To the design office,

We search suspect cars for the police and the army. Our present robots have stiff arms that stop at the window. We want a snake-arm inspection robot: a long, slender arm that bends along its whole length, on its own remote-controlled tracked vehicle. It should show us the footwells, the space behind the seats and the underside.

The slender part must be at least 2.2 m long and pass a 120 mm opening with everything on it. It must be able to turn through a right angle within 350 mm, and hold 25 kg at its tip. We need a picture and light at the tip. Our tools screw on there with three M4 screws on a 55 mm circle.

The vehicle climbs our van's ramp, which is 800 mm wide and slopes at 15 degrees, and the tail lift takes 500 kg. It must stand safely on that slope in any direction with the arm stretched out and loaded, and drive at 0.4 m/s or more. Our chargers are for 48 V. It works outdoors, also in showers.

If the radio link drops or someone presses stop, the arm must stay where it is. If the arm is caught in a car, the operator must be able to leave it there by remote command and drive the vehicle away.

We expect to take five a year. This is a premium product: capability comes before price, but we will not pay for tooling that five machines cannot carry.

Your maker should have the usual resources of a special-machine builder: machining, gear cutting, sheet work, welding, casting, printing, rubber and plastics moulding, composites, coating and electronics assembly, in house or from suppliers.

Regards,
Head of Equipment, Search Services

## Design

**What the slender arm has to hold**

I make the arm 2.5 m long, since a curved path uses up reach. With 25 kg at the tip and 25 kg allowed for the arm, the root sees 25 × 9.81 × 2.5 + 25 × 9.81 × 1.25 = 920 N m. All of that must fit a 120 mm opening.

**Motors outside, ropes inside**

Motors in the joints are the obvious choice. But the slew gearhead that I use elsewhere is 115 mm across and gives 180 N m, so 920 N m does not fit. The motors therefore stand on the vehicle and pull steel ropes.

Three ropes are the fewest that bend a segment any way. Four would need 32 winches for eight segments, and three need 24. At 2.5 m, seven segments would be 357 mm long and miss the 350 mm bend. Eight are 312.5 mm long, each with a range of 90 degrees.

Every rope passes all the joints between the root and its own segment, so the 24 share the root's moment. One rope alone, 42 mm from the axis, would need 920 / 0.042 = 22 kN and break at 15. The first segment's own ropes carry only the step to the next one: 920 − 771 = 149 N m, or 3.5 kN. The rope is 4 mm. Its 4.5 mm holes stand 5.9 mm apart, which leaves 1.4 mm of metal, and 0.8 mm at their flared mouths, so no thicker rope fits.

**Forty joints of rubber and steel**

Each segment has five joints of 18 degrees. A joint is a hollow 52 mm ball between two rubber shells, each of three 1.6 mm layers parted by steel leaves. Each shell takes half the bend, so 9 degrees at 28.7 mm radius moves 4.5 mm over 4.8 mm of rubber: 94% shear. Three joints of 30 degrees would ask 157%.

Plain universal joints would put the ropes' thrust, an estimated 38 kN at the root, on small pins. Here it spreads over about 1,700 mm² of rubber, halfway through the shell, at 22 MPa. Whether rubber and bond last at that pressure and shear must be tested before release. The rubber also springs the arm straight and shares out the bend.

Rubber is soft in twist, so four 42CrMo4 keys in each ball slide in forks on the vertebrae. At 260 N m of twist a key carries 260 / (2 × 0.0347) = 3.7 kN. Balls, and all vertebrae but the tip's, are turned from 7075 and black anodised. Toward each joint the rope holes open in trumpets of 20 mm radius, so that no rope bears on an edge.

**Twenty-four winches in one pack**

A rope to the tip moves 8 × 42 × π/2 = 528 mm each way. Ball screws would need over a metre of stroke, and the pack is only 470 mm deep. Drums need no such length.

The motors stand in a grid of five by five at 62 mm, with the middle free. A 60 mm gearhead gives 50 N m, and 13 and 38 teeth in case-hardened steel bring that to 50 × 2.92 × 0.87 = 127 N m. On a winding radius of 22.5 mm the rope gets 5.7 kN, or 8.5 at peak, at 15 mm/s. Drum bearings of 55 mm fill the grid: their circlip grooves leave 4 mm between them. The drum thus winds on only 11.25 rope diameters.

**The arm beside the pack**

With the arm in front, its root would block the backplane and move the weight further ahead. I hang it on a bracket at the left, 700 mm above the ground. The ropes leave the drums sideways and reach the root in 24 conduits. Screws hold the bracket together, and 10 mm pins carry the arm's moment across its three joints.

The pack turns on a crossed roller bearing, 62 degrees each way to hard stops. The laden arm's unbalance is an estimated 95 kg m, so a 15 degree slope asks 95 × 9.81 × sin 15° = 241 N m. The motor gives 180 × 2 × 0.97 = 349 N m.

**Leaving the arm in the car**

The arm sits in a short 60 degree cone, from which it can tip out. A solenoid pin holds it. On command the pin is drawn, the drums pay out fully, and the ropes lift their 7 mm tail ferrules out of the drums and draw them through the 7.5 mm bores of the conduit stops. Two spring plungers loosen the arm by 2.7 mm, and its weight tips it out. Its plug has a flat face that only touches sprung contacts, so it parts without force.

**A low carrier with its weight at the rear**

The hull is welded from laser-cut and folded mild steel, mostly 5 mm. Four 12 V, 55 Ah batteries stand at the rear against the arm's weight. On the ramp 500 kg asks 1.3 kN, and track drag perhaps 0.5 kN more. Two motors of 120 N m on a 95.5 mm pitch radius pull 2.5 kN, at 300 degrees a second or 0.5 m/s.

**Making five a year**

Five machines carry no casting dies or press tools. Most plates are laser-cut, and round pieces are turned. The joints' vertebrae, 80 a machine, come from sawn slugs. The rubber is cured between ball and vertebrae, which serve as most of its mould. Motors, bearings, tracks, ropes, connectors and cameras are bought.

**Leads, boards and stopping**

Each link has a ring-shaped board that is to sense its tilt; the sensors aren't in the model yet. Jumpers join the boards through notches in the rims, with a bow of slack at each joint. The tip camera's harness runs in the bore. Each winch has a servo card behind its motor, joined to the backplane by a short lead. The pack's leads rise through the slew hub.

The stop button and the radio watchdog drop two contactors in series. That cuts the brakes' supply, so they close and the ropes stay taut.

**Building and opening it**

The hull gets its running gear first, then electrics and batteries through the rear hatch, then deck and slew drive. The winch bank is built outward from its bulkhead, and the drums go in singly through the rear plate. Arm joints are cured and proof-loaded one by one, then stacked. Two M3 studs close each link, so any link can be opened for a board or joint once the ropes have a ferrule cut off and are drawn back with the harness. The ropes are threaded after stacking, then the harness is pulled in and the head goes on. Silicone seals the tip cap on its rim, posts and screws, and round lens, LEDs and lamp lead, where gaps of up to 0.5 mm would let rain in. The lens has a waterproof front.

**Check against the brief**

- Length of 2.2 m: met, 2.5 m.
- Opening of 120 mm: met as drawn, 106 mm over the lamp lead's loop at the tip; the arm itself is 95 mm. Not shown with the waterproof sleeve, which must be drawn first.
- Right angle within 350 mm: the joints allow 90 degrees in 312.5 mm. In the first four segments the rubber then springs back with 700 × 0.314 = 220 N m, which can ask 6 kN of one rope before friction, above the winch's rated 5.7 but below its peak; to be tested, and missed if the lower rope limit does not allow this pull. Missed there with 25 kg, when these segments keep to 60 degrees.
- 25 kg at the tip: with the arm straight the winches pull enough, an estimated 4 kN against 5.7 rated, but the pinions' tooth roots then see an estimated 1,090 MPa, so these gears must be made wider and then tested. Missed in some poses bent both ways, where a root rope would need more than 8.5 kN. The controller keeps to a load chart. No thicker rope fits, and the lower rope limit will tighten the chart, so I then ask the buyer whether it will do, with 60 degrees or less near the root.
- Footwells, behind the seats, underside: not shown. The model has poses for them but no car; they must be worked out in one, within the load chart.
- Picture and light: met, with a camera and twelve LEDs.
- Tools: three M4 posts stand on 55 mm, but a tool must leave room for the lens, which stands 27 mm out of the cap, and for the lamp lead. I ask the buyer whether theirs do; if not, lens and lead must be set back.
- Ramp of 800 mm: met, 700 mm over the tracks. Above the deck the bracket reaches out beyond the left track.
- 500 kg: an estimated 450 kg before ballast, sleeve, cover and wider gears; to be weighed with them.
- Standing on 15 degrees: estimated limit 17 degrees sideways and 19 ahead; to be tested. That is too close to tipping: ballast must go low into the hull, its mass to be worked out from what sleeve, cover and wider gears leave of the 500 kg.
- Climbing 15 degrees: met, 2.5 kN against 1.8.
- 0.4 m/s: met, 0.5 m/s.
- 48 V: met, 4 × 12 V in series. The buyer has yet to confirm that the chargers suit lead-acid.
- Holding on a stop, and leaving the arm: to be tested.
- Showers: missed. The tip cap is sealed, but link boards are bare and the pack has open windows. The arm must get a waterproof sleeve under 120 mm, for which its base has threads; the pack needs a cover.
- Price: not costed.

Weak spots remain. The ropes bend tightly on their drums, so the controller counts the bends and the ropes are changed by that count. How many bends they bear must first be found on a test rig. Sharp opposite bends ask up to an estimated 8.3 kN of a rope before friction, which may put them beyond the winches' peak of 8.5. The pinion's tooth roots then see an estimated 1,830 MPa, which they may not bear, so tests must set the limit on rope pull. A broken tooth or rope drops the arm, and at 8.5 kN a rope has only 15 / 8.5 = 1.8 in hand. The winch gears must be wider and the limit below 8.5 kN, both to be worked out; this costs pack depth and poses. The laden tip sags an estimated 230 mm, which the controller is to correct from the tilt sensors.

Not yet in the model that follows, and next to be done:

1. Size the winch gears and the rope limit.
2. Size the ballast.
3. Get the buyer's answers.
4. Draw sleeve and cover.
5. Add the tilt sensors to the link boards.
6. Work out the search poses in a model of a car.

All six hold up its release.

design.py (build123d, millimetres) builds the pieces and their assembly, and ends with product, the parts list, where each made piece names the folder of its shop programs. Its other words: bodies: what moves as one, the first standing still; joins: how the copies of a body hold; joints: a tree, each at 0 in the pose drawn; stops: copies that meet at the end of a range; couples: gears, screws, belts and cables; rolls: how it runs on the floor; cables: drawn only; order: each copy with the way it comes from, and how far; show: about six seconds of the product at work; along: threaded on before the wire is fixed; yearly: how many are made in a year; spec: the ratings, loads, sizes and flows of such a product; drives: what moves each axis; tools: tool points with their payload; tolerances: datums, sizes and fits that matter, by piece. Part 1 of 5:

FILE: design.py
"""Snake-arm inspection robot: a rope-driven arm of eight segments, its bank of winches, and a tracked vehicle."""

import math
from collections import defaultdict
from contextlib import contextmanager
from functools import cache

from build123d import *


# ---------------------------------------------------------------- sizes of standard parts
PITCH = {2.5: 0.45, 3: 0.5, 4: 0.7, 5: 0.8, 6: 1, 8: 1.25, 10: 1.5, 12: 1.75, 16: 1.5, 20: 1.5}  # M16 and M20 are fine threads
CORE = {2.5: 2.05, 3: 2.5, 4: 3.3, 5: 4.2, 6: 5, 8: 6.8, 10: 8.5, 12: 10.2, 16: 14.5, 20: 18.5}
CLEARANCE = {2.5: 2.9, 3: 3.4, 4: 4.5, 5: 5.5, 6: 6.6, 8: 9, 10: 11, 12: 13.5}
CAP_HEAD = {2.5: (4.5, 2), 3: (5.5, 2.5), 4: (7, 3), 5: (8.5, 4), 6: (10, 5), 8: (13, 6), 10: (16, 8), 12: (18, 10)}  # ISO 4762: head, key
BUTTON_HEAD = {3: (5.7, 2), 4: (7.6, 2.5), 5: (9.5, 3), 6: (10.5, 4)}  # ISO 7380: head, key
SUNK_HEAD, SUNK_KEY = 2.24, {3: 2, 8: 5}  # ISO 10642: head over thread, key
THICK_WASHER_T = 5  # DIN 6340 M12
DRILL_POINT = 140
LEAD_IN, CORNER_R = 0.5, 1  # a thick plate's corners are rounded so much

# P-clip
CLIP_D = 16  # diameter of the cable, pipe or hose that it holds
CLIP_W = 12  # width of the steel band
CLIP_T = 0.8  # thickness of the band
CLIP_LINER = 1.5  # thickness of the rubber under the band
CLIP_BEND = 1.5  # inner radius of the upper leg's bend
CLIP_HOLE = 5.3  # screw hole
CLIP_HX = 14.5  # from the bundle's axis to the screw
CLIP_END = 20.5  # from the bundle's axis to the legs' end
CLIP_RUN = 7.0  # straight rubber on the lower leg
CLIP_ARC = 294  # how far the rubber goes round the loop
CLIP_WIDE = 14.4  # width over the rubber

# ---------------------------------------------------------------- arm
ARM_D, BORE_D = 95, 25
BENDS = [(11, 0), (-22, 13), (4, 1), (-27, -1), (-8, -7), (35.5, 5.5), (25.5, -5), (15.5, 14.5)]
LINKS_A_SEGMENT, LINK_PITCH, SEGMENT_RANGE = 5, 62.5, 90
LINKS, HALF_LINK = LINKS_A_SEGMENT * len(BENDS), LINK_PITCH / 2
RIM_Z, RIM_T = 10, 4.5  # from the joint's centre
HUB_D, HUB_STEP_D, HUB_STEP_H, HUB_BORE_D, HUB_CONE_R, HUB_CONE_Z = 56, 54, 0.95, 30, 39, 24  # the cone backs the forks' roots
ANCHOR_RIM_T, WEB_R, WEB_H, WEB_CHAMFER = 6.5, 38, 10.5, 2  # the web is at its full height right behind the ferrules
BALL_R, BALL_HALF, LAYER_T, SHELL_MOUTH, SHELL_BORE_D = 26, 22, 1.6, 5.5, 28  # a shell's three layers shear 63% at 12 degrees a joint, and 94% at 18
LEAF_T, LEAF_BORE_D, LEAF_FEET, LEAF_GRIP = 0.3, HUB_BORE_D, (8.5, 10), 3
LEAVES = [(BALL_R + LAYER_T + k * (LAYER_T + LEAF_T), foot) for k, foot in enumerate(LEAF_FEET)]  # inner radius, and height of the edge
SHELL_R = LEAVES[-1][0] + LEAF_T + LAYER_T
HARD_JOINTS = 20  # from the root, of 700 N m a radian; the others give 450
PEG_D, PEG_PLAY, PEG_COLLAR_D, PEG_HEAD_D, PEG_FROM, PEG_COLLAR_FROM, PEG_HEAD_FROM, PEG_FLATS_FROM = 9, 0.05, 10, 9.3, 13, 25.7, 28, 31.5  # a twist key, from the ball's centre
FORK_IN, FORK_OUT, FORK_H, FORK_W, FORK_ANGLE, FORK_SLOT = 32.3, 37.2, 16.5, 35, 60, 7  # between the rubber and the ropes
FORK_LEAN = SEGMENT_RANGE / LINKS_A_SEGMENT / 2  # a fork's outside leans in as the ropes do at full bend
FORK_FOOT_H, FORK_FOOT_R = 3, 4  # its inside runs out to the seat's edge
RELIEF_FROM, RELIEF_TO, RELIEF_DEPTH, PORT_IN, PORT_OUT, PORT_W, PORT_CORNER = 24, 38.5, 3, 28.1, 37, 28, 3.5  # room for key and fork at full bend
PORT_LIP_Z = 16  # at a port the seat ends so high, in a land 1 wide
ANCHOR_PORT, PORT_STEP_Z, PORT_ROOF_Z = (35.5, 25), 13.5, 20  # an anchor's port narrows to this radius and width at a step, and is blind
DOWEL_D, DOWEL_L, DOWEL_R, DOWEL_HOLE_D, DOWEL_SLIP_D = 6, 10, 23, 5.98, 6.03  # four hardened pins, fast in one hub and sliding in the other, carry the twist across a link's parting
STUD_L, STUD_NUT = 46, (5.5, 2.4)  # two M3 studs in the brass liners hold a link shut
HEAD_SCREW_R, HEAD_SCREW_GRIP, HEAD_THREAD, HEAD_SINK_D = 24, 24.75, 6.5, 8  # no rope presses the last rim, so it is screwed on
ROPE_D, ROPE_HOLE_D, ROPE_R = 4, 4.5, 42  # compacted 7 x 19 galvanised wire rope, greased, breaking at 15 kN
FLARE_R, FLARE_W = 20, 0.3  # a hole's mouth is a trumpet of 10 degrees, so that the rope never bears on an edge
ROPE_OFFSETS, SPARE_OFFSETS = (-4, 4, -12, 12), (-20, 20)  # holes of a group, degrees from its middle; the root's ropes come first
GROUPS, EARS, SIDES, LINERS = range(0, 360, 60), (30, 150, 210, 330), (90, 270), (80, 280)  # degrees from the top
EAR_NOTCH_W, SIDE_NOTCH_W, NOTCH_R, NOTCH_CORNER = 10, 7, 43.5, 2.5
LINER_D, LINER_WALL, LINER_SEAT_D, LINER_SEAT = 4, 0.4, 4.1, 2
BOARD_T, LINK_BOARD_R, EAR_W, EAR_R, LUG_W, LUG_R = 1.6, 39, 14, 47, 8, 41.5
FERRULE_D, FERRULE_L = 7, 13
SERVICE_R, SERVICE_D, SERVICE_PAD_R, TIE_D, TIE_HOLES = 45.5, 1.5, 36, 1, (100, 260)
JUMPER_D, JUMPER_PITCH, EAR_PLUG_R, EAR_PLUG_X, EAR_PLUG_H = 1.5, 2, 43, 3.5, 5  # a jumper is a flat pair of cores
BOW_R, SERVICE_BOW_R, BOW_ASIDE = 35.5, 46, 16  # at each joint the leads are set in a bow, so many degrees aside and clear of the forks, which gives the 15 mm that its full bend takes
ROPES = [(s, 60 * (s % 2) + ROPE_OFFSETS[s // 2] + third) for s in range(len(BENDS)) for third in (0, 120, 240)]  # segment, angle

# tip: z from the centre of the joint that would come next
TIP_SPIGOT_D, TIP_FACE = 89, -1
TOOL_CIRCLE, TOOL_SCREWS, TOOL_POST = 55, (60, 180, 300), (7, 10, 8)  # a tool's three M4 screws clamp the cap onto posts: flats, height, stud
CAP_WALL, CAP_FRONT, CAP_TAPER, CAP_EDGE, CAP_SCREW_Z, CAP_SCREWS = 3, 12, 2, 2, -5.5, (60, 180, 300)
LEDS, LED_R, LED_HOLE_D, LED_LEGS = 12, 39, 5.2, 4
LAMP_BOARD_D, LAMP_BORE_D, LAMP_SPACER, LAMP_SCREWS = 85, 46, 3, (0, 120, 240)
CAMERA_W, CAMERA_T, CAMERA_SCREWS, HOLDER_D = 30, 4, 11, 16
LENS_PROFILE = [(0, 5), (6, 5), (6, 12.5), (9, 12.5), (9, 21), (11, 22), (11, 30), (16, 32), (16, 38), (15, 39), (13.5, 39), (13, 38), (0, 38)]
LAMP_LEAD_R, LAMP_LEAD_ANGLE, LAMP_LEAD_D, GROMMET_D = 33, 15, 2, 4
DIMPLE_SIZE, DIMPLE_DEPTH, DIMPLE_R, DIMPLE_ASIDE = (18, 9), 0.8, 25.5, 22  # in the cap's face, either side of the lead

# ---------------------------------------------------------------- arm base and bracket: z along the arm, from the base's face
FLANGE_T, FLANGE_R, FLANGE_LEFT = 16, 55, -105  # the ropes press the arm onto it with up to 38 kN
RIM_SCREW_R, RIM_SCREW_THREAD = 51, 7  # six screws round the flange take a sleeve, when the arm wears one
SEAT_D, SEAT_BORE_D, SEAT_ANGLE = 104, 97, 60  # a short cone, which centres the arm and lets it tip out
SLEEVE_L, SLEEVE_HEAD, SLEEVE_HEEL_D, SKIRT_D, SKIRT_ID, SLEEVE_SCREW_R, SLEEVE_THREAD = 50, 14, 93.6, 70, 56, 33, 10.5
KEY_D, KEY_L, KEY_Z, KEY_R, KEY_SLOT, KEY_SLOT_R = 6, 18, -22, 46.5, 6.5, 45.5  # at the bottom of the seat, so that the arm goes in one way only
LEAD_R, LEAD_HOLE_D, LEAD_Z = 43.5, 4, -40
LOCATOR_X, LOCATOR_D, LOCATOR_L, LOCATOR_PROUD, LOCATOR_HOLE_D = -85, 12, 24, 6, 12.5
EJECTORS, EJECTOR_BELOW = [(-70, side * 40) for side in (-1, 1)], 0.3  # the arm's flange holds their pins pressed in
EJECTOR_D, EJECTOR_L, EJECTOR_NOSE, EJECTOR_STROKE, EJECTOR_KEY, EJECTOR_LIP = 10, 22, 4, 3, 3, 1.5  # spring plunger
PLUG_D, PLUG_L, PLUG_PILOT_D, PLUG_FLANGE_D, PLUG_FLANGE_T, PLUG_SCREW_R, PLUG_SCREWS = 26, 40, 20, 44, 3, 17.5, (0, 110, 250)
PLUG_GAP, CONTACT_STROKE, CONTACT_D, CONTACT_PITCH = 1.5, 3, 1.5, 4  # the connector's shells stand apart, and only its sprung contacts cross the gap
SHEAR_PIN_D, SHEAR_PIN_L = 10, 40
ROOT_PLATE_T, ROOT_PLATE_R, ROOT_PLATE_CORNER = 25, 66, 36
CUP_L, CUP_ID, CUP_BOTTOM, CUP_SCREW_R, CUP_SCREWS, CONDUIT_CIRCLES = 60, 108, 10, 60, (45, 135, 225, 315), (39.5, 48.5)
LATCH_Z, LATCH_PIN_D, LATCH_HOLE_D, LATCH_STROKE = -55, 8, 8.5, 6
CONDUIT_D, STOP_D, STOP_L, STOP_SEAT_D, STOP_BORE_D = 11, 13.5, 16, 10, 7.5  # a released rope's tail ferrule passes through their bores
BEAM_X, BEAM_T, BEAM_FRONT, BEAM_LEVEL, BEAM_STOCK = -140, 20, 45, -60, 200
BEAM_SKEW = 30  # between the arm's root and the pack
POST_W, POST_T, POST_H = 55, 40, 180
STRAP_T, TAG_SIZE, TAG_T = 3, (50, 110), 0.8

# ---------------------------------------------------------------- pack: z from its underside, on the slew axis
SLEW_X, SLEW_Y, SLEW_POSE, SLEW_RANGE = 160, -240, 18, 62  # the range is to the stops; the controller keeps 2 degrees short of them
PACK_W, PACK_H, PACK_FRONT, PACK_REAR = 360, 352, -65, 335
SIDE_T, TOP_T, BASE_T, BULKHEAD_T, REAR_T = 10, 10, 12, 12, 20
HOUSING_DEPTH, HOUSING_PLAY, SIDE_THREAD = 3, 0.4, 15  # at the rear plate
CLIP_AT = (-156, 80)
LIP_W, LIP_FRONT = 240, -115
ROOT_X, ROOT_Y, ROOT_Z, WING_LOW, WING_HIGH = -526, -64, PACK_H / 2, 86, 274
WINDOW_D, WINDOW_PITCH, WINDOW_TOP, WINDOW_COLUMNS = 56, 81, 303, ((-5, 3), (183, 4))
EYE_X, EYE_Y = 112, 30
GRID_X, GRID_Z, GRID_PITCH, BULKHEAD_Y = 15, 187, 62, 212
BACKPLANE_W, BACKPLANE_H, BACKPLANE_T, BACKPLANE_Y, BACKPLANE_Z, BACKPLANE_CORNER = 280, 308, 2, -56, 178, 8
GRID_UP = GRID_Z - BACKPLANE_Z
PILLAR_D, PILLAR_EDGE = 8, 148
PILLAR_COLUMNS = {0.5: (-0.5, 0.5), 1.5: (-1.5, -0.5, 0.5, 1.5)}  # in pitches of the motors' grid; each column has one more at either edge
PILLARS = [(side * column * GRID_PITCH, up) for column, rows in PILLAR_COLUMNS.items() for up in (-PILLAR_EDGE, *(GRID_UP + row * GRID_PITCH for row in rows), PILLAR_EDGE) for side in (-1, 1)]
BOARD_POST_D, BOARD_POST_L, BOARD_POST_X = 10, 40, 132
FEED_X, FEED_Y, TIE_MOUNT_X, TIE_MOUNT_Y, TIE_MOUNT = (-45, -27, -9, 9, 27, 45), 12, (-135, 0, 135), -82, (19, 19, 16)
FOOT_SIZE, FOOT_AT, FLAG_SIZE, FLAG_AT = (55, 82, 30), (-167.5, -21), (32, 24, 16), (116, -100)
GEARHEAD_D, GEARHEAD_L, GEARHEAD_PILOT_D, GEARHEAD_PILOT_L, GEARHEAD_CIRCLE, WINCH_HEX, WINCH_HEX_L, WINCH_MOTOR_L = 60, 97, 34, 1.5, 45, 13, 12, 217
PILOT_RECESS, SINKS = 2, {6: (11, 6.5), 4: (8, 4.5)}  # the bulkhead's screws are sunk under the gears: diameter, depth
CARD_W, CARD_POST, CARD_SCREW_X, CARD_PLUG_Y = 50, 6, 19, 18
DATA_PLUG, ARM_PLUG, LATCH_PLUG, PLUG_H = (34, -84), (-124, -84), (-124, -22), 17.3  # on the backplane

# a winch: z aft from the bulkhead's front face. A spur stage stands between gearhead and drum
WINCH_MODULE, WINCH_TEETH, WINCH_SHIFT, WINCH_GEAR_W, MESH_ANGLE, MESH_YIELD = 1.5, (13, 38), 0.3, 20, 42, 0.87  # the drum lies so far below the left of its motor; the yield counts the bushes too
GEAR_ROOM, GEAR_FLOAT, GEAR_PLATE_T, GEAR_PLATE_PLAY, GEAR_DOWEL = 22, 0.3, 12, 0.5, (8, 45)
GEAR_SCREW, GEAR_SPACER_D, GEAR_SPACER_BORE, GEAR_SPACER_EDGE = (8, 45), 16, 8.4, 8.5  # steel spacers, clamped hard, carry the teeth's thrust from the gear plate to the bulkhead
GEAR_DOWEL_SLOT = 2  # the right dowel's hole in the gear plate is so much longer than wide, toward the left one
PINION_BUSH, PINION_JOURNAL_D, WHEEL_BOSS_D, TROUGH = (16, 18, 10), 15.97, 33.6, (302, 24, 5)  # the lowest wheels dip into a trough in the base
DRUM_D, DRUM_BORE_D, DRUM_HEX, DRUM_HEX_D, HEX_PLAY = 44, 14, 22, 25, 0.1
DRUM_FROM, NECK_FROM, BARREL_FROM, SHORT_BARREL_FROM, BARREL_TO = 14, 37.5, 47.5, 93.5, 122  # its rear bearing alone places a drum, which is 1.5 clear of everything in front
WIND_R, GROOVE_LEAD, GROOVE_FLAT, GROOVE_ANGLE = 22.5, 4.5, 2.3, 60  # 11.25 rope diameters; the rope lies on the groove's root and on both flanks
GROOVE_ROOT_D, BARREL_CHAMFER = 2 * WIND_R - ROPE_D, 1.6  # the barrel's ends are chamfered to below the root, so that the crest runs out blunt
DRUM_BUSH, DRUM_NECK_D = (30, 34, 10), 29.96  # wrapped bush on f7, in H7
DRUM_BEARING, DRUM_JOURNAL_D, DRUM_SHOULDER_D, DRUM_SEAT_D = (30, 55, 13), 30.01, 35, 55.02  # 6006 on k5, in H7
SEAT_LIP_D, SEAT_LIP_T, DRUM_CLIP_D = 50, 2, 58  # the bearing stands between this lip and a circlip DIN 472 55 x 2
CLIP_GROOVE_D, CLIP_GROOVE_W, CIRCLIP_T = 55, 2.15, 2  # for DIN 472 52 x 2
# The rope's tail ferrule lies along x in a pocket of the barrel, and pulls against its end; a curved slot leads the rope up into the groove
ANCHOR_IN, GROOVE_IN, TAIL_X, TAIL_Y, TAIL_PLAY, TAIL_CORNER, SLOT_CUTTER_D = 5, 5.5, 11, 14, 0.2, 1.6, 32
KEEPER_SIZE, KEEPER_T, KEEPER_X, KEEPER_SCREW_X, KEEPER_THREAD = (16, 7), 0.5, -2, -6.5, 6.5
FLAT_INTO_ROOT = 0.1  # the keeper's flat reaches so far into the root of the next turn
GUARD_D, GUARD_L, SIGHT_D = 12, 70, 12  # a bar on either side of a drum, 0.5 off the rope, keeps slack turns in their groove
# For each column, from the left: the turns on its drums with the arm straight, of which one at least stays on at the end of the stroke,
# and how far its ropes rise to their stops. Each runs within 4 degrees of square to its drum there
TURNS, STOP_RISE = (2, 3, 3.5, 4.5, 7), (-5, 9, 0, 16.5, 24.5)

# ---------------------------------------------------------------- slew
RING_D, RING_BORE, RING_H, RING_PITCH_D, RING_OUTER_CIRCLE, RING_INNER_CIRCLE, RING_SINK = 240, 115, 28, 178, 217, 139, 8.6  # crossed roller bearing 115 x 240 x 28
HUB_FLANGE_D, HUB_FLANGE_T, SLEW_PILOT_D, SLEW_BORE_D, SLEW_NECK_D = 160, 8, 80, 60, 100
MODULE, WHEEL_TEETH, PINION_TEETH, BACKLASH, GEAR_W, GEAR_Z = 2, 54, 27, 0.1, 32, 434
GEAR_DISTANCE = MODULE * (WHEEL_TEETH + PINION_TEETH) / 2
SLEW_GEARHEAD_D, SLEW_SHAFT_D, SLEW_KEY, SLEW_BOSS_D, SLEW_MOTOR_CIRCLE, SLEW_MOTOR_L = 115, 30, (8, 3.3), 80, 100, 295
MOUNT_T, MOUNT_EDGE, MOUNT_SPACER = 10, 50, 48
MOUNT_SPOTS = [(x, side * y) for x, y in ((-68, 60), (12, 125)) for side in (-1, 1)]  # from the slew motor
MOUNT_DOWEL, MOUNT_DOWELS = (8, 70), [(-20, side * 92) for side in (-1, 1)]  # these and the ring's dowels set the gears' distance
RING_DOWEL, RING_DOWEL_PROUD, DOWEL_PLAY = (6, 16), 6, 0.02
DIAMOND_D, DIAMOND_LAND, DIAMOND_W = 5.92, 1, 4  # the head of the ring's second pin, which so takes up 0.3 either way in the holes' distance
SLEW_STOP, SLEW_STOP_HOLE_D, SLEW_STOP_R, SLEW_STOP_ANGLE = (10, 35), 9.97, 127, 75  # a pin under the pack meets two in the deck
GEAR_LEAD_IN, BORE_LINER_WALL = 1.5, 2

# ---------------------------------------------------------------- vehicle
HULL_W, SPONSON_W, HULL_FRONT, HULL_T, HULL_BEND_R = 450, 590, -560, 5, 6
HULL_REAR, BELLY, DRAIN_D, DRAINS = 650, 80, 8, [(side * 185, y) for side in (-1, 1) for y in (-400, 625)]
CHIN_Z, SPONSON_Z, HULL_TOP, FRAME_T = 178, 400, 476, 8
HATCH_W, HATCHES = 490, ((-495, 40), (82, 610))  # from and to; deck and lid meet on the cross member between them
NOSE_W, NOSE_T, NOSE_FRONT, NOSE_KNEE, NOSE_BOTTOM, NOSE_RAKE = 330, 4, -605, 340, 145, 10
PANEL_SIZE, PANEL_T, PANEL_Z, PANEL_SCREWS, WINDOW_SIZE = (310, 102), 3, 400, (294, 76), (270, 70)
TOW_X, TOW_Y, TOW_T, TOW_REACH, TOP_TOW_X, TOP_TOW_Z = -113, -550, 8, 20, -208, 460
DECK_W, DECK_FRONT, DECK_REAR, DECK_T, DECK_BORE_D, HATCH_SCREW_X = 560, -520, 60, 12, 190, 265
DECK_SCREWS_Y, DECK_GRID_X, DECK_GRID_Y, DECK_GRID_DEPTH = (-480, -380, -100, 20), (-235, -205), range(-470, 1, 50), 7
LID_T, LID_FRONT, LID_REAR, LID_SCREWS_Y, STOP_BUTTON_AT, AERIAL_AT = 3, 62, 638, (90, 265, 440, 615), (90, 500), (190, 500)
TRACK_W, TRACK_X, TRACK_PITCH, BELT_T, CLEAT_H, CLEAT_W, LUG_SIZE = 120, 290, 40, 8, 10, 26, (12, 12)
WHEEL_R = 91.5  # the track's hinges, half a belt further out, lie on the sprocket's pitch circle
WHEEL_W, WHEEL_GROOVE, WHEEL_DISH_D, WHEEL_WEB, WHEEL_HOLES = 80, (30, 14), 140, 30, (6, 51, 30)
WHEEL_RIM_T, WHEEL_RIM_FROM = 9, 21  # beside the lugs' groove the tread is bored thin
WHEEL_BEARING, WHEEL_SEAT_D = (25, 52, 20.6), 51.98  # 3205 in a 52 N7 seat
IDLER, SPROCKET, ROAD_Y = (-525, 275), (560, 165), (-430, -165, 100, 365)
ROAD_Z = WHEEL_R + BELT_T + CLEAT_H
SPROCKET_W, SPROCKET_TEETH, SPROCKET_GAP, SPROCKET_DEPTH, SPROCKET_HOLES, TRACK_SHAFT_D = 46, 15, 20, 15, (6, 40, 22), 30
GUIDE_T, GUIDE_PILOT_D, GUIDE_SCREW_R, GUIDE_THREAD = 8, 120, 68, 14  # a flange on one side of the teeth and a ring on the other guide the lugs
AXLE_D, AXLE_SHOULDER_D, AXLE_SPIGOT_D, IDLER_TRAVEL = 45, 32, 20, 10
RAIL_T, RAIL_HOLE_D, RAIL_TOP, RAIL_END, RAIL_KNEE, RAIL_PAD = 10, 14, 145, 45, -450, 55
BLOCK_W, BLOCK_H, BLOCK_T, TENSION_LUG_Y, TENSION_LUG_T, TENSION_OFFSET, TENSION_SCREW_L = 40, 80, 16, -420, 12, 17, 120
TRACK_MOTOR_D, TRACK_FLANGE_D, TRACK_FLANGE_T, TRACK_MOTOR_CIRCLE = 110, 150, 12, 132
BATTERY, TERMINAL, BATTERY_Y, BATTERY_GAP, TIE_BOLT_Y, TIE_ROD_L = (138, 229, 208), (45, 90), 256, 20, 120, 228  # 12 V 55 Ah block, at the rear against the arm's weight
TRAY_T, BATTERY_PLAY, CLAMP_T, CLAMP_SIZE, CLAMP_Y = 10, 1, 6, (110, 360), 10
ISOLATOR_W, ISOLATOR_BOSS_D, ISOLATOR_SCREWS = 72, 58, 58
UNITS = {  # length, width, height
    "Vehicle controller": (150, 140, 45), "Computer": (150, 110, 60), "Radio": (60, 90, 30), "Converter": (60, 100, 35), "Contactor": (56, 56, 70), "Pack fuse": (30, 60, 30),
    "Main fuse": (40, 80, 32), "Precharge resistor": (50, 28, 16), "Shunt regulator": (80, 44, 30), "Safety relay": (76, 45, 111)}
WALL_UNITS = {"Vehicle controller": (115, 305), "Computer": (-115, 290), "Radio": (-170, 400), "Converter": (-75, 405), "Contactor": (20, 420), "Pack fuse": (100, 420)}  # x and z on the hull's rear wall
CLAMP_UNITS = {"Precharge resistor": -153, "Contactor": -78, "Shunt regulator": -25, "Main fuse": 40, "Safety relay": 162}  # y on the batteries' clamp
UNIT_EAR, UNIT_BASE_T = 14, 3


# ---------------------------------------------------------------- helpers
def sin(degrees):
    return math.sin(math.radians(degrees))


def cos(degrees):
    return math.cos(math.radians(degrees))


def clock(radius, angle):
    """A point at that angle from the top, toward +x."""
    return radius * sin(angle), radius * cos(angle)


def spot(origin, way, x=None):
    """A place whose z points that way."""
    return Location(Plane(origin, x_dir=x, z_dir=way))


def ring_of(place, radius, count, start=0):
    return [place * Pos(*clock(radius, start + 360 * k / count)) for k in range(count)]


def seen_from(place, spots):
    return [place.inverse() * s for s in spots]


def raised(spots, height):
    return [s * Pos(0, 0, height) for s in spots]


def half_section(*points):
    """A sketch to revolve about z, from (radius, z) points."""
    with BuildSketch(Plane.XZ) as section:
        Polygon(*points, align=None)
    return section.sketch


@cache
def blind_hole(d, depth, core, core_depth):
    """The room of a tapped or reamed hole, with the drilled end under it."""
    tip = core_depth + core / 2 / math.tan(math.radians(DRILL_POINT / 2))
    with BuildPart() as room:
        revolve(half_section((0, 0), (d / 2, 0), (d / 2, -depth), (core / 2, -depth), (core / 2, -core_depth), (0, -tip)), Axis.Z)
    return room.part


def tapped(d, depth):
    add(blind_hole(d, depth, CORE[d], depth + 2 * PITCH[d]), mode=Mode.SUBTRACT)


def reamed(d, depth):
    add(blind_hole(d, depth, round(d) - 0.2, depth + 1), mode=Mode.SUBTRACT)


FLARE_DEPTH = math.sqrt(FLARE_R ** 2 - (FLARE_R - FLARE_W) ** 2)


@cache
def rope_hole(d, depth):
    """The room of a hole whose mouth is rounded for the rope."""
    with BuildPart() as room:
        with BuildSketch(Plane.XZ):
            with BuildLine():
                Polyline((d / 2, -FLARE_DEPTH), (d / 2, -depth), (0, -depth), (0, 0), (d / 2 + FLARE_W, 0))
                RadiusArc((d / 2 + FLARE_W, 0), (d / 2, -FLARE_DEPTH), -FLARE_R)
            make_face()
        revolve(axis=Axis.Z)
    return room.part


def clearance(d, depth=None):
    Hole(CLEARANCE[d] / 2, depth)


def stand(d, low, high, mode=Mode.ADD):
    """A cylinder along z between two heights."""
    with Locations((0, 0, (low + high) / 2)):
        Cylinder(d / 2, high - low, mode=mode)


def keyway(shaft_d, key_w, hub_depth):
    """The section of a hub's keyway to DIN 6885, along +x."""
    with BuildSketch() as way:
        Rectangle(shaft_d / 2 + hub_depth, key_w, align=(Align.MIN, Align.CENTER))
    return way.sketch


def tip_radius(teeth, module=MODULE, shift=0):
    return module * (teeth / 2 + 1 + shift)


def gear_outline(teeth, module=MODULE, shift=0):
    """Involute teeth of 20 degrees; the first stands on +x."""
    pitch_r, tip_r = module * teeth / 2, tip_radius(teeth, module, shift)
    base_r, root_r, thickness = pitch_r * cos(20), tip_r - 2.25 * module, module * (math.pi / 2 + 2 * shift * sin(20) / cos(20)) - BACKLASH
    involute = lambda r: math.tan(math.acos(base_r / r)) - math.acos(base_r / r)
    half = lambda r: thickness / (2 * pitch_r) + involute(pitch_r) - involute(max(r, base_r))
    foot_r = root_r + 0.38 * module
    radii = [foot_r + (tip_r - foot_r) * k / 5 for k in range(6)]
    at = lambda r, a: (r * math.cos(a), r * math.sin(a))
    with BuildSketch() as outline:
        with BuildLine():
            for k in range(teeth):
                middle, gap = 2 * math.pi * k / teeth, 2 * math.pi * (k + 0.5) / teeth
                up, down = ([at(r, middle + side * half(r)) for r in radii] for side in (-1, 1))
                Spline(*up)
                Line(up[-1], down[-1])
                Spline(*down)
                ThreePointArc(down[0], at(root_r, gap), at(foot_r, 2 * gap - middle - half(foot_r)))
        make_face()
    return outline.sketch


# ---------------------------------------------------------------- where things stand
UP, DOWN, LEFT, RIGHT, FORE, AFT = (0, 0, 1), (0, 0, -1), (-1, 0, 0), (1, 0, 0), (0, -1, 0), (0, 1, 0)
FLIP = Rot(0, 180, 0)
DECK_TOP, FLOOR_TOP, INSIDE_X = HULL_TOP + DECK_T, BELLY + HULL_T, HULL_W / 2 - HULL_T
RING = Pos(SLEW_X, SLEW_Y, DECK_TOP)
PACK = RING * Pos(0, 0, RING_H + HUB_FLANGE_T) * Rot(0, 0, SLEW_POSE)
SLEW_MOTOR = Pos(SLEW_X - GEAR_DISTANCE, SLEW_Y, HULL_TOP - MOUNT_SPACER - MOUNT_T)
BASE_IN_PACK = Pos(ROOT_X, ROOT_Y, ROOT_Z) * Rot(0, 0, -BEAM_SKEW) * Rot(90, 0, 0) * Pos(0, 0, -HALF_LINK)
BASE = PACK * BASE_IN_PACK

# JOINT: a joint's centre on the link before it; BALL: the same after the pitch; LINK: after the yaw too
JOINT, BALL, LINK = [BASE * Pos(0, 0, HALF_LINK)], [], []
for pitch, yaw in (bend for bend in BENDS for _ in range(LINKS_A_SEGMENT)):
    BALL.append(JOINT[-1] * Rot(pitch / LINKS_A_SEGMENT, 0, 0))
    LINK.append(BALL[-1] * Rot(0, yaw / LINKS_A_SEGMENT, 0))
    JOINT.append(LINK[-1] * Pos(0, 0, LINK_PITCH))
TIP = JOINT[-1]

# the shorter a rope's stroke, the nearer its winch stands to the conduits; in a column the upper ropes go to the upper winches
CELLS = [(row, column) for column in range(-2, 3) for row in range(2, -3, -1) if row or column]
CELL_OF = dict(zip(sorted(ROPES, key=lambda rope: (CELLS[ROPES.index(rope)][1], -cos(rope[1] + 0.1))), CELLS))
TURNS_OF, RISE_OF = ({rope: by_column[column + 2] for rope, (_, column) in CELL_OF.items()} for by_column in (TURNS, STOP_RISE))
BARREL_OF = {rope: SHORT_BARREL_FROM if column < 0 else BARREL_FROM for rope, (_, column) in CELL_OF.items()}
WINCH_RATIO, MESH_DISTANCE = WINCH_TEETH[1] / WINCH_TEETH[0], WINCH_MODULE * sum(WINCH_TEETH) / 2
DRUM_X, DRUM_Z = GRID_X - MESH_DISTANCE * cos(MESH_ANGLE), GRID_Z - MESH_DISTANCE * sin(MESH_ANGLE)
on_bulkhead = lambda x, z: spot((x, BULKHEAD_Y, z), AFT, RIGHT)
WINCHES, DRUMS = ([on_bulkhead(x + GRID_PITCH * CELL_OF[r][1], z + GRID_PITCH * CELL_OF[r][0]) for r in ROPES] for x, z in ((GRID_X, GRID_Z), (DRUM_X, DRUM_Z)))
INNER_X, GEAR_PLATE_Z = PACK_W / 2 - SIDE_T, BULKHEAD_T + GEAR_ROOM
PACK_STOPS = [spot((-PACK_W / 2, BULKHEAD_Y + BARREL_OF[r] + GROOVE_IN + GROOVE_LEAD * TURNS_OF[r], drum.position.Z + WIND_R + RISE_OF[r]), LEFT) for r, drum in zip(ROPES, DRUMS)]
AISLES_X, AISLES_Z = ([middle + GRID_PITCH * (k + 0.5) for k in range(-2, 3)] for middle in (DRUM_X, DRUM_Z))  # to the right of each column of drums, and over each row
GUARDS, SIGHT_HOLES = [on_bulkhead(x, z - GRID_PITCH / 2) for z in AISLES_Z for x in AISLES_X], [(x, z) for z in AISLES_Z for x in AISLES_X[:-1]]
GEAR_SPACERS = ([on_bulkhead(side * (INNER_X - GEAR_SPACER_EDGE), z) for side in (-1, 1) for z in AISLES_Z] + [on_bulkhead(x, PACK_H - TOP_T - GEAR_SPACER_EDGE) for x in AISLES_X]
                + [on_bulkhead(DRUM_X + k * GRID_PITCH, DRUM_Z + k * GRID_PITCH) for k in (0.25, 0.5)])  # along both sides and the top, and in the grid's free middle
GEAR_DOWELS = [on_bulkhead(x, BASE_T + GEAR_SPACER_EDGE) for x in (AISLES_X[0], AISLES_X[-1])]  # along the foot, where the lowest wheels leave no room for a spacer
CUP_Z = -FLANGE_T - ROOT_PLATE_T
fanned = lambda angle: angle + ((angle + 30) % 60 - 30) * 7 / 8  # the conduits stand at even steps of 15 degrees, on two circles in turn
CUP_STOPS = [spot((*clock(CONDUIT_CIRCLES[int(fanned(angle) // 15) % 2], fanned(angle)), CUP_Z - CUP_L), DOWN) for _, angle in ROPES]

# the side beam meets the rear plate's wing where its inner face has run this far back
BEAM_BACK = (PACK_REAR - (BASE_IN_PACK * Pos(BEAM_X + BEAM_T, 0, 0)).position.Y) / cos(BEAM_SKEW)
CORNER_X = (BASE_IN_PACK * Pos(BEAM_X + BEAM_T, 0, -BEAM_BACK)).position.X
WING_END = CORNER_X - BEAM_T / cos(BEAM_SKEW)

# plates: each lies flat in its own coordinates
LEFT_SIDE, RIGHT_SIDE = spot((-PACK_W / 2, 0, 0), RIGHT, AFT), spot((INNER_X, 0, 0), RIGHT, AFT)
PACK_TOP, BULKHEAD = Pos(0, 0, PACK_H - TOP_T), spot((0, BULKHEAD_Y + BULKHEAD_T, 0), FORE, RIGHT)
GEAR_PLATE = spot((0, BULKHEAD_Y + GEAR_PLATE_Z + GEAR_PLATE_T, 0), FORE, RIGHT)
REAR_PLATE, BACKPLANE = spot((0, PACK_REAR + REAR_T, 0), FORE, RIGHT), spot((GRID_X, BACKPLANE_Y, BACKPLANE_Z), FORE, RIGHT)
BEAM, ROOT_PLATE, FLANGE = spot((BEAM_X, 0, 0), RIGHT, DOWN), Pos(0, 0, CUP_Z), Pos(0, 0, -FLANGE_T)
POST, STRAP = Pos(CORNER_X, PACK_REAR, (WING_LOW + WING_HIGH) / 2), spot((0, ROOT_PLATE_R, 0), (0, 1, 0), RIGHT)

# screws: each spot lies in the face between the two pieces, and its z points to the head
SIDE_EDGE = [(y, z) for z in (BASE_T / 2, PACK_H - TOP_T / 2) for y in (-40, 60, 160, 290)] + [(BULKHEAD_Y + BULKHEAD_T / 2, z) for z in (GRID_Z + GRID_PITCH * (k - 2.5) for k in range(5))]
LEFT_SCREWS, RIGHT_SCREWS = ([spot((side * INNER_X, y, z), (side, 0, 0)) for y, z in SIDE_EDGE] for side in (-1, 1))
BASE_EDGE, TOP_EDGE, BULKHEAD_EDGE = slice(0, 4), slice(4, 8), slice(8, None)
REAR_TO_LEFT, REAR_TO_RIGHT = ([spot((side * (INNER_X + SIDE_T / 2), y, PACK_H / 2 + GRID_PITCH * (k - 2.5)), AFT) for k in range(6)] for side, y in ((-1, PACK_REAR + HOUSING_DEPTH), (1, PACK_REAR)))
REAR_TO_BASE, REAR_TO_TOP = ([spot((x, PACK_REAR, z), AFT) for x in AISLES_X] for z in (BASE_T / 2, PACK_H - TOP_T / 2))
REAR_SCREWS = REAR_TO_RIGHT + REAR_TO_BASE + REAR_TO_TOP
WING_SCREWS = [POST * spot((16, 0, z), AFT) for z in (-75, -25, 25, 75)]
BEAM_SCREWS = [POST * Rot(0, 0, -BEAM_SKEW) * spot((0, -22, z), LEFT) for z in (-50, 0, 50)]
ROOT_SCREWS = [spot((BEAM_X + BEAM_T, y, CUP_Z + ROOT_PLATE_T / 2), LEFT) for y in (-54, -18, 18, 54)]
# Pins carry the arm's moment across these three joints. A fitter reams each through both pieces once they are screwed together; each piece's own program shows that cut
PIN_SEAT = SHEAR_PIN_L - BEAM_T + 1
ROOT_PINS = [spot((BEAM_X + BEAM_T, y, CUP_Z + ROOT_PLATE_T / 2), LEFT) for y in (-36, 36)]
BEAM_PINS = [POST * Rot(0, 0, -BEAM_SKEW) * spot((0, -22, z), LEFT) for z in (-75, 75)]
WING_PINS = [POST * spot((16, 0, z), AFT) for z in (-50, 50)]
STRAP_SCREWS = [spot((x, ROOT_PLATE_R, z), (0, 1, 0)) for x, z in ((BEAM_X + BEAM_T / 2, 8), (-80, CUP_Z + ROOT_PLATE_T / 2))]
CUP_SPOTS = [Pos(*clock(CUP_SCREW_R, a), CUP_Z) for a in CUP_SCREWS]
SLEEVE_SPOTS, RIM_SCREWS = ring_of(FLANGE, SLEEVE_SCREW_R, 6, 30), ring_of(Pos(), RIM_SCREW_R, 6)
PLUG, SOCKET, SEAT_KEY = Pos(0, 0, -FLANGE_T - SLEEVE_HEAD) * FLIP, Pos(0, 0, CUP_Z - CUP_L + CUP_BOTTOM), spot((0, -KEY_R, KEY_Z), (0, -1, 0))
PLUG_SPOTS = [Pos(*clock(PLUG_SCREW_R, a)) for a in PLUG_SCREWS]
SKIRT_SPOTS = [spot((*clock(SKIRT_D / 2, a), LEAD_Z), (sin(a), cos(a), 0)) for a in EARS + SIDES]
LATCH = spot((-ROOT_PLATE_R, 0, LATCH_Z), LEFT)
TAG_SPOT, SIDE_CAMERA = Pos(-35, 6 - ROOT_PLATE_R, -FLANGE_T), spot((BEAM_X, 40, -50), LEFT, UP)
MOTOR_SCREWS = lambda winch: ring_of(winch, GEARHEAD_CIRCLE / 2, 4, 45)
PILLAR_SPOTS = [spot((GRID_X + x, BULKHEAD_Y, BACKPLANE_Z + z), AFT) for x, z in PILLARS]
BOARD_POSTS = [Pos(GRID_X + side * BOARD_POST_X, BACKPLANE_Y - BACKPLANE_T - BOARD_POST_D / 2, BASE_T) for side in (-1, 1)]
CLIP_SCREW, CLIP_LEGS = Pos(CLIP_AT[0] + CLIP_HX, CLIP_AT[1], BASE_T), 2 * CLIP_T + 0.2
FOOT_SCREWS, FLAG_SCREWS = [Pos(FOOT_AT[0] + 19, FOOT_AT[1] + y, 0) for y in (0, 30)], [Pos(FLAG_AT[0] + x, FLAG_AT[1], 0) for x in (-8, 8)]
RING_SCREWS, HUB_SCREWS = ring_of(RING, RING_OUTER_CIRCLE / 2, 12), ring_of(Pos(), RING_INNER_CIRCLE / 2, 12, 15)
RING_DOWELS, SLEW_MOTOR_SCREWS = ring_of(Pos(), RING_OUTER_CIRCLE / 2, 2, 15), ring_of(Pos(), SLEW_MOTOR_CIRCLE / 2, 4, 45)
PACK_STOP_PIN, STOP_SWING = Rot(0, 0, SLEW_STOP_ANGLE) * Pos(SLEW_STOP_R, 0), SLEW_RANGE + 2 * math.degrees(math.asin(SLEW_STOP[0] / 2 / SLEW_STOP_R))
DECK_STOP_PINS = [Pos(SLEW_X, SLEW_Y) * Rot(0, 0, BEAM_SKEW + side * STOP_SWING) * PACK_STOP_PIN for side in (-1, 1)]
DECK_SCREWS, LID_SCREWS = ([Pos(side * HATCH_SCREW_X, y, HULL_TOP) for side in (-1, 1) for y in ys] for ys in (DECK_SCREWS_Y, LID_SCREWS_Y))
ON_WALL = {name: spot((x, HULL_REAR - HULL_T, z), FORE, RIGHT) for name, (x, z) in WALL_UNITS.items()}
ON_CLAMP = {name: Pos(0, BATTERY_Y + y, FLOOR_TOP + BATTERY[2] + CLAMP_T) for name, y in CLAMP_UNITS.items()}
unit_screws = lambda name, place: [place * Pos(side * (UNITS[name][0] + UNIT_EAR) / 2, 0) for side in (-1, 1)]
WALL_SCREWS, CLAMP_SCREWS = ([s for unit in units.items() for s in unit_screws(*unit)] for units in (ON_WALL, ON_CLAMP))
BATTERIES = [(a * (BATTERY[0] + BATTERY_GAP) / 2, BATTERY_Y + b * (BATTERY[1] + BATTERY_GAP) / 2) for a in (-1, 1) for b in (-1, 1)]
TRAY_W, TRAY_L = 2 * BATTERY[0] + 2 * BATTERY_GAP, 2 * BATTERY[1] + 2 * BATTERY_GAP
TIE_BOLTS = [Pos(0, BATTERY_Y + b * TIE_BOLT_Y, FLOOR_TOP) for b in (-1, 1)]
PANEL = spot((0, NOSE_FRONT, PANEL_Z), FORE, RIGHT)
PANEL_SPOTS = [PANEL * Pos(a * PANEL_SCREWS[0] / 2, b * PANEL_SCREWS[1] / 2) for a in (-1, 1) for b in (-1, 1)]
CHARGE_SOCKET, LEAD_HOLE = spot((0, HULL_REAR, 300), AFT), (268, -540)
ISOLATOR, ISOLATOR_SPOTS = spot((175, HULL_REAR - HULL_T, 420), AFT, RIGHT), ring_of(Pos(), ISOLATOR_SCREWS / math.sqrt(2), 4, 45)
on_hull = lambda side, y, z: spot((side * HULL_W / 2, y, z), (side, 0, 0), AFT)


# ---------------------------------------------------------------- the arm's pieces
def vertebra_section(seat=True, anchor=False):
    """Rim, hub, and the ring that the forks are cut from. An anchor's rim is thickened and webbed for the ferrules; the tip's has a spigot for the cap in place of the ball's seat."""
    rim, land, hub, step, tips = RIM_Z + RIM_T, RIM_Z + ANCHOR_RIM_T, HALF_LINK - HUB_STEP_H, HUB_STEP_D / 2, RIM_Z - FORK_H
    top, foot, lean = land + WEB_H, RIM_Z - FORK_FOOT_H, math.tan(math.radians(FORK_LEAN))
    web = [(ARM_D / 2 + rim - land, land), (WEB_R, land), (WEB_R, top - WEB_CHAMFER), (WEB_R - WEB_CHAMFER, top), (HUB_D / 2, top)] if anchor else [(HUB_CONE_R, rim), (HUB_D / 2, HUB_CONE_Z)]
    bore, spigot = (HUB_BORE_D if seat else BORE_D) / 2, TIP_SPIGOT_D / 2 - 0.05
    if seat:
        front = [(bore, RIM_Z), SHELL_EDGE[1], (FORK_IN, foot), (FORK_IN, tips), (FORK_OUT + lean * tips, tips), (FORK_OUT + lean * RIM_Z, RIM_Z)]
    else:
        front = [(bore, -TIP_FACE), (spigot - LEAD_IN, -TIP_FACE), (spigot, LEAD_IN - TIP_FACE), (spigot, RIM_Z)]
    with BuildSketch(Plane.XZ) as section:
        Polygon(*front, (ARM_D / 2, RIM_Z), (ARM_D / 2, rim), *web, (HUB_D / 2, hub), (step, hub), (step, HALF_LINK), (bore, HALF_LINK), align=None)
        if seat:
            fillet(section.vertices().sort_by_distance((FORK_IN, foot, 0))[0], FORK_FOOT_R)
            Circle(SHELL_R, mode=Mode.SUBTRACT)
    return section.sketch

def fork_gaps():
    """What is cut from the ring, seen along the forks."""
    root, tip = FORK_W / 2, FORK_W / 2 - FORK_H * math.tan(math.radians(FORK_ANGLE / 2))
    with BuildSketch() as gaps:
        Rectangle(ARM_D, FORK_H, align=(Align.CENTER, Align.MAX))
        Polygon((-root, 0), (-tip, -FORK_H), (tip, -FORK_H), (root, 0), align=None, mode=Mode.SUBTRACT)
        Rectangle(FORK_SLOT, FORK_H, align=(Align.CENTER, Align.MAX))
    return gaps.sketch


def reliefs(turn):
    """Under each fork's slot; the forks stand that far round from x."""
    with BuildSketch() as pockets:
        with PolarLocations((RELIEF_FROM + RELIEF_TO) / 2, 2, turn):
            SlotOverall(RELIEF_TO - RELIEF_FROM, FORK_SLOT)
    return pockets.sketch


def relief_rooms(turn):
    """Their floors are rounded to the full depth, so that a fork's slot ends in no corner."""
    pockets = reliefs(turn)
    with BuildPart() as rooms:
        extrude(pockets, RIM_Z + RELIEF_DEPTH, dir=UP)
        fillet(rooms.edges().group_by(Axis.Z)[-1], RELIEF_DEPTH)
    return rooms.part


def ports(turn, inner=PORT_IN, outer=PORT_OUT, width=PORT_W):
    """The openings in a rim that the other rim's forks swing into."""
    with BuildSketch() as openings:
        Circle(outer)
        Circle(inner, mode=Mode.SUBTRACT)
        Rectangle(width, ARM_D, mode=Mode.INTERSECT)
        fillet(openings.vertices(), PORT_CORNER)
    return Rot(0, 0, turn) * openings.sketch


def port_cuts(turn, anchor):
    """Each one's outline, and the height that it reaches. An anchor's web stays whole over its ports, to carry the ferrules beside them."""
    if anchor:
        return {"port": (ports(turn, PORT_IN, *ANCHOR_PORT), PORT_ROOF_Z), "seat's lip": (ports(turn, RELIEF_FROM, *ANCHOR_PORT), PORT_LIP_Z), "port's mouth": (ports(turn, RELIEF_FROM), PORT_STEP_Z)}
    return {"port": (ports(turn), HUB_CONE_Z), "seat's lip": (ports(turn, RELIEF_FROM), PORT_LIP_Z)}


def notches():
    """The gaps in a rim that the jumpers and the service cables lie in."""
    with BuildSketch() as gaps:
        for angles, width in ((EARS, EAR_NOTCH_W), (SIDES, SIDE_NOTCH_W)):
            with Locations(*[Location(clock(NOTCH_R + 5, a), -a) for a in angles]):
                RectangleRounded(width, 10, NOTCH_CORNER)
    return gaps.sketch


ROPE_HOLES = [clock(ROPE_R, g + a) for g in GROUPS for a in sorted(ROPE_OFFSETS)]
SPARE_HOLES = [clock(ROPE_R, g + a) for g in GROUPS for a in SPARE_OFFSETS if g + a not in LINERS]
LINER_HOLES, DOWEL_HOLES, HEAD_HOLES = [clock(ROPE_R, a) for a in LINERS], [clock(DOWEL_R, a) for a in range(0, 360, 90)], [clock(HEAD_SCREW_R, a) for a in EARS]


def hub_holes(front):
    """A link's rear half holds the dowels and the liners, and its front half the studs."""
    with Locations(*[(*at, RIM_Z + RIM_T) for at in LINER_HOLES]):
        if front:
            tapped(3, RIM_T + 1)
        else:
            stand(LINER_SEAT_D, -LINER_SEAT, ANCHOR_RIM_T, Mode.SUBTRACT)
            clearance(3)
    with Locations(*[(*at, HALF_LINK) for at in DOWEL_HOLES]):
        reamed(DOWEL_SLIP_D if front else DOWEL_HOLE_D, DOWEL_L / 2)


fork_turn = lambda front: 0 if front else 90


@cache
def make_vertebra(front=False, anchor=False):
    """The forks of a joint's two vertebrae stand crosswise, and with the ball's four keys make it a universal joint."""
    turn = fork_turn(front)
    gaps, rooms, cuts = fork_gaps(), relief_rooms(turn), port_cuts(turn, anchor)
    with BuildPart() as vertebra:
        revolve(vertebra_section(anchor=anchor), Axis.Z)
        extrude(Pos(0, 0, RIM_Z) * Rot(0, 0, turn) * (Plane.YZ * gaps), ARM_D / 2, both=True, mode=Mode.SUBTRACT)
        add(rooms, mode=Mode.SUBTRACT)
        for outline, height in cuts.values():
            extrude(outline, height, dir=UP, mode=Mode.SUBTRACT)
        with Locations(*[Pos(*at, RIM_Z) * FLIP for at in ROPE_HOLES]):
            add(rope_hole(ROPE_HOLE_D, HALF_LINK), mode=Mode.SUBTRACT)
        with Locations(*SPARE_HOLES):
            Hole(ROPE_HOLE_D / 2)
        extrude(notches(), HALF_LINK, mode=Mode.SUBTRACT)
        hub_holes(front)
        if anchor:
            with Locations(*[(*at, HALF_LINK) for at in HEAD_HOLES]):
                tapped(4, HEAD_THREAD)
    return vertebra.part


CAP_SPOTS = [spot((*clock(TIP_SPIGOT_D / 2, a), CAP_SCREW_Z), (sin(a), cos(a), 0)) for a in CAP_SCREWS]
CAMERA_SPOTS = [Pos(a * CAMERA_SCREWS, a * CAMERA_SCREWS, TIP_FACE) for a in (-1, 1)]
TOOL_HOLES, HEAD_SINK = [clock(TOOL_CIRCLE / 2, a) for a in TOOL_SCREWS], HALF_LINK + TIP_FACE - HEAD_SCREW_GRIP


def make_tip_vertebra():
    with BuildPart() as vertebra:
        revolve(vertebra_section(seat=False), Axis.Z)
        hub_holes(front=True)
        with Locations(*seen_from(FLIP, ring_of(Pos(0, 0, TIP_FACE), TOOL_CIRCLE / 2, 6))):
            tapped(4, TOOL_POST[2] + 2)
        with Locations(*seen_from(FLIP, [Pos(*at, TIP_FACE) for at in HEAD_HOLES])):
            CounterBoreHole(CLEARANCE[4] / 2, HEAD_SINK_D / 2, HEAD_SINK)
        with Locations(*seen_from(FLIP, CAMERA_SPOTS)):
            tapped(2.5, 6)
        with Locations(*seen_from(FLIP, CAP_SPOTS)):
            tapped(3, 7)
    return vertebra.part


def ball_section():
    bore = BORE_D / 2
    with BuildSketch(Plane.XZ) as section:
        Circle(BALL_R)
        Polygon((bore + LEAD_IN, -BALL_HALF), (ARM_D, -BALL_HALF), (ARM_D, BALL_HALF), (bore + LEAD_IN, BALL_HALF), (bore, BALL_HALF - LEAD_IN), (bore, LEAD_IN - BALL_HALF), align=None, mode=Mode.INTERSECT)
    return section.sketch


PEG_WAYS = (LEFT, RIGHT, FORE, AFT)


def make_joint_ball():
    with BuildPart() as ball:
        revolve(ball_section(), Axis.Z)
        with Locations(*[spot((0, 0, 0), way) for way in PEG_WAYS]):
            stand(PEG_D, 0, BALL_R + 1, Mode.SUBTRACT)
    return ball.part


def twist_key_section():
    shank_r, collar, head = (PEG_D - PEG_PLAY) / 2, PEG_COLLAR_D / 2, PEG_HEAD_D / 2
    return half_section((0, PEG_FROM), (shank_r - LEAD_IN, PEG_FROM), (shank_r, PEG_FROM + LEAD_IN), (shank_r, PEG_COLLAR_FROM), (collar, PEG_COLLAR_FROM), (collar, PEG_HEAD_FROM - 1),
                        (head, PEG_HEAD_FROM), (head, FORK_OUT), (0, FORK_OUT))


def make_twist_key():
    """Greased, it turns in the ball and slides in a fork, which also keeps it in by its shoulders. It bears only twist, 3.7 kN at 260 N m; the ropes' thrust stays in the rubber."""
    with BuildPart() as key:
        revolve(twist_key_section(), Axis.Z)
        with Locations((0, 0, PEG_FLATS_FROM)), GridLocations(0, FORK_SLOT - PEG_PLAY + PEG_HEAD_D, 1, 2):
            Box(PEG_HEAD_D, PEG_HEAD_D, PEG_HEAD_D, align=(Align.CENTER, Align.CENTER, Align.MIN), mode=Mode.SUBTRACT)
    return key.part


def interleaf_section(radius, foot):
    with BuildSketch(Plane.XZ) as section:
        Circle(radius + LEAF_T)
        Circle(radius, mode=Mode.SUBTRACT)
        with Locations((LEAF_BORE_D / 2, foot)):
            Rectangle(ARM_D, ARM_D, align=Align.MIN, mode=Mode.INTERSECT)
    return section.sketch


def make_interleaf(radius, foot):
    """Two of them part a shell into three thin layers, which the ropes' pull cannot squeeze out."""
    with BuildPart() as leaf:
        revolve(interleaf_section(radius, foot), Axis.Z)
    return leaf.part


def shell_passage():
    """Rubber covers the interleaves' edges from the harness, except in three notches where the mould centres them."""
    with BuildSketch() as passage:
        Circle(SHELL_BORE_D / 2)
        with PolarLocations(SHELL_BORE_D / 2, 3, 90):
            Rectangle(LEAF_GRIP, LEAF_GRIP)
        Circle(LEAF_BORE_D / 2, mode=Mode.INTERSECT)
    return passage.sketch


SHELL_EDGE = [(math.sqrt(radius ** 2 - z ** 2), z) for radius, z in ((BALL_R, SHELL_MOUTH), (SHELL_R, RIM_Z))]


@cache
def make_rubber_shell():
    """Polyurethane rubber, 88 Shore A, or 80 in the soft one. It is laid up raw with its interleaves, between the blasted and primed ball and seat, and cured there under pressure.
    It shears as the joint bends, and at the root it bears 22 MPa of the ropes' thrust."""
    leaves, passage = [interleaf_section(*leaf) for leaf in LEAVES], shell_passage()
    with BuildPart() as shell:
        with BuildSketch(Plane.XZ):
            with BuildLine():
                Line(*SHELL_EDGE)
                RadiusArc(SHELL_EDGE[1], (0, SHELL_R), -SHELL_R)
                Line((0, SHELL_R), (0, BALL_R))
                RadiusArc((0, BALL_R), SHELL_EDGE[0], BALL_R)
            make_face()
        revolve(axis=Axis.Z)
        for leaf in leaves:
            revolve(leaf, Axis.Z, mode=Mode.SUBTRACT)
        extrude(passage, SHELL_R + 1, mode=Mode.SUBTRACT)
    return shell.part


LINER_Z = RIM_Z + RIM_T - LINER_SEAT
LINER_L = LINK_PITCH - RIM_Z - RIM_T - LINER_Z - 0.05  # the hubs meet first


def make_brass_liner():
    with BuildPart() as liner:
        with BuildSketch():
            Circle(LINER_D / 2)
            Circle(LINER_D / 2 - LINER_WALL, mode=Mode.SUBTRACT)
        extrude(amount=LINER_L)
    return liner.part


def ear_plug(angle, back):
    """Each ear has two sockets side by side, one on either face."""
    return tuple((Location(clock(EAR_PLUG_R, angle), -angle) * Pos(-EAR_PLUG_X if back else EAR_PLUG_X, 0)).position)[:2]


def make_link_board():
    """A ring with four ears for the jumpers; two lugs key it on the liners."""
    with BuildPart() as board:
        with BuildSketch():
            Circle(LINK_BOARD_R)
            for angles, width, reach in ((EARS, EAR_W, EAR_R), (LINERS, LUG_W, LUG_R)):
                with Locations(*[Location(clock(reach - 6, a), -a) for a in angles]):
                    RectangleRounded(width, 12, 1)
            with Locations(*LINER_HOLES):
                Circle(LINER_D / 2 + 0.1, mode=Mode.SUBTRACT)
            Circle(HUB_STEP_D / 2 + 0.1, mode=Mode.SUBTRACT)
        extrude(amount=BOARD_T)
    return board.part


def cap_section():
    outer, inner, roof = ARM_D / 2, TIP_SPIGOT_D / 2, CAP_FRONT - CAP_WALL
    return half_section((inner + LEAD_IN, -RIM_Z), (outer, -RIM_Z), (outer, TIP_FACE), (outer - CAP_TAPER, CAP_FRONT - CAP_EDGE), (outer - CAP_TAPER - CAP_EDGE, CAP_FRONT),
                        (HOLDER_D / 2 + 0.5, CAP_FRONT), (HOLDER_D / 2 + 0.5, roof), (inner - CAP_TAPER, roof), (inner, 0), (inner, LEAD_IN - RIM_Z))


def dimples():
    with BuildSketch(Plane.XY.offset(CAP_FRONT)) as ovals:
        with Locations(*[Location(clock(DIMPLE_R, a), -a) for a in (LAMP_LEAD_ANGLE - DIMPLE_ASIDE, LAMP_LEAD_ANGLE + DIMPLE_ASIDE)]):
            SlotOverall(*DIMPLE_SIZE)
    return ovals.sketch


def make_tip_cap():
    ovals = dimples()
    with BuildPart() as cap:
        revolve(cap_section(), Axis.Z)
        extrude(ovals, -DIMPLE_DEPTH, mode=Mode.SUBTRACT)
        with PolarLocations(LED_R, LEDS):
            Hole(LED_HOLE_D / 2)
        with Locations(clock(LAMP_LEAD_R, LAMP_LEAD_ANGLE)):
            Hole(GROMMET_D / 2)
        with Locations(*TOOL_HOLES):
            clearance(4)
        with Locations(*raised(CAP_SPOTS, CAP_WALL)):
            CounterSinkHole(CLEARANCE[3] / 2, 3 * SUNK_HEAD / 2, CAP_WALL + 1, 90)
    return cap.part


def make_lamp_board():
    with BuildPart() as board:
        with BuildSketch():
            Circle(LAMP_BOARD_D / 2)
            Circle(LAMP_BORE_D / 2, mode=Mode.SUBTRACT)
            with Locations(*[clock(TOOL_CIRCLE / 2, a) for a in LAMP_SCREWS]):
                Circle(4.3 / 2, mode=Mode.SUBTRACT)
            with Locations(*[Location(clock(TOOL_CIRCLE / 2 - 5, a), 90 - a) for a in TOOL_SCREWS]):
                SlotCenterToCenter(10, TOOL_POST[0] + 2, mode=Mode.SUBTRACT)
        extrude(amount=BOARD_T)
    return board.part


# ---------------------------------------------------------------- arm base and bracket
LEAD_HOLES = [clock(LEAD_R, a) for a in sorted(EARS + SIDES)]
SEAT_SLOPE = math.tan(math.radians(SEAT_ANGLE / 2))


def d_outline(radius, left):
    """A plate with a half-round end about the arm's axis."""
    with BuildSketch() as outline:
        Circle(radius)
        Rectangle(-left, 2 * radius, align=(Align.MAX, Align.CENTER))
    return outline.sketch


def make_base_flange():
    with BuildPart() as flange:
        extrude(d_outline(FLANGE_R, FLANGE_LEFT), FLANGE_T)
        for holes, d in (([(0, 0)], BORE_D), (ROPE_HOLES, ROPE_HOLE_D), (LEAD_HOLES, LEAD_HOLE_D), ([(LOCATOR_X, 0)], LOCATOR_HOLE_D)):
            with Locations(*holes):
                Hole(d / 2)
        with Locations(*seen_from(FLANGE, SLEEVE_SPOTS)):
            clearance(4)
        with Locations(*[(*at, FLANGE_T) for at in DOWEL_HOLES]):
            reamed(DOWEL_HOLE_D, DOWEL_L / 2)
        with Locations(*seen_from(FLANGE, RIM_SCREWS)):
            tapped(3, RIM_SCREW_THREAD)
    return flange.part


def sleeve_section():
    bore, mouth, waist, outer, inner = PLUG_PILOT_D / 2, SEAT_D / 2 - 0.1, SEAT_BORE_D / 2 - 0.5, SKIRT_D / 2, SKIRT_ID / 2
    return half_section((bore, 0), (mouth, 0), (waist, (waist - mouth) / SEAT_SLOPE), (SLEEVE_HEEL_D / 2, -SLEEVE_HEAD), (outer, -SLEEVE_HEAD), (outer, 1 - SLEEVE_L), (outer - 1, -SLEEVE_L),
                        (inner, -SLEEVE_L), (inner, -SLEEVE_HEAD), (bore, -SLEEVE_HEAD))
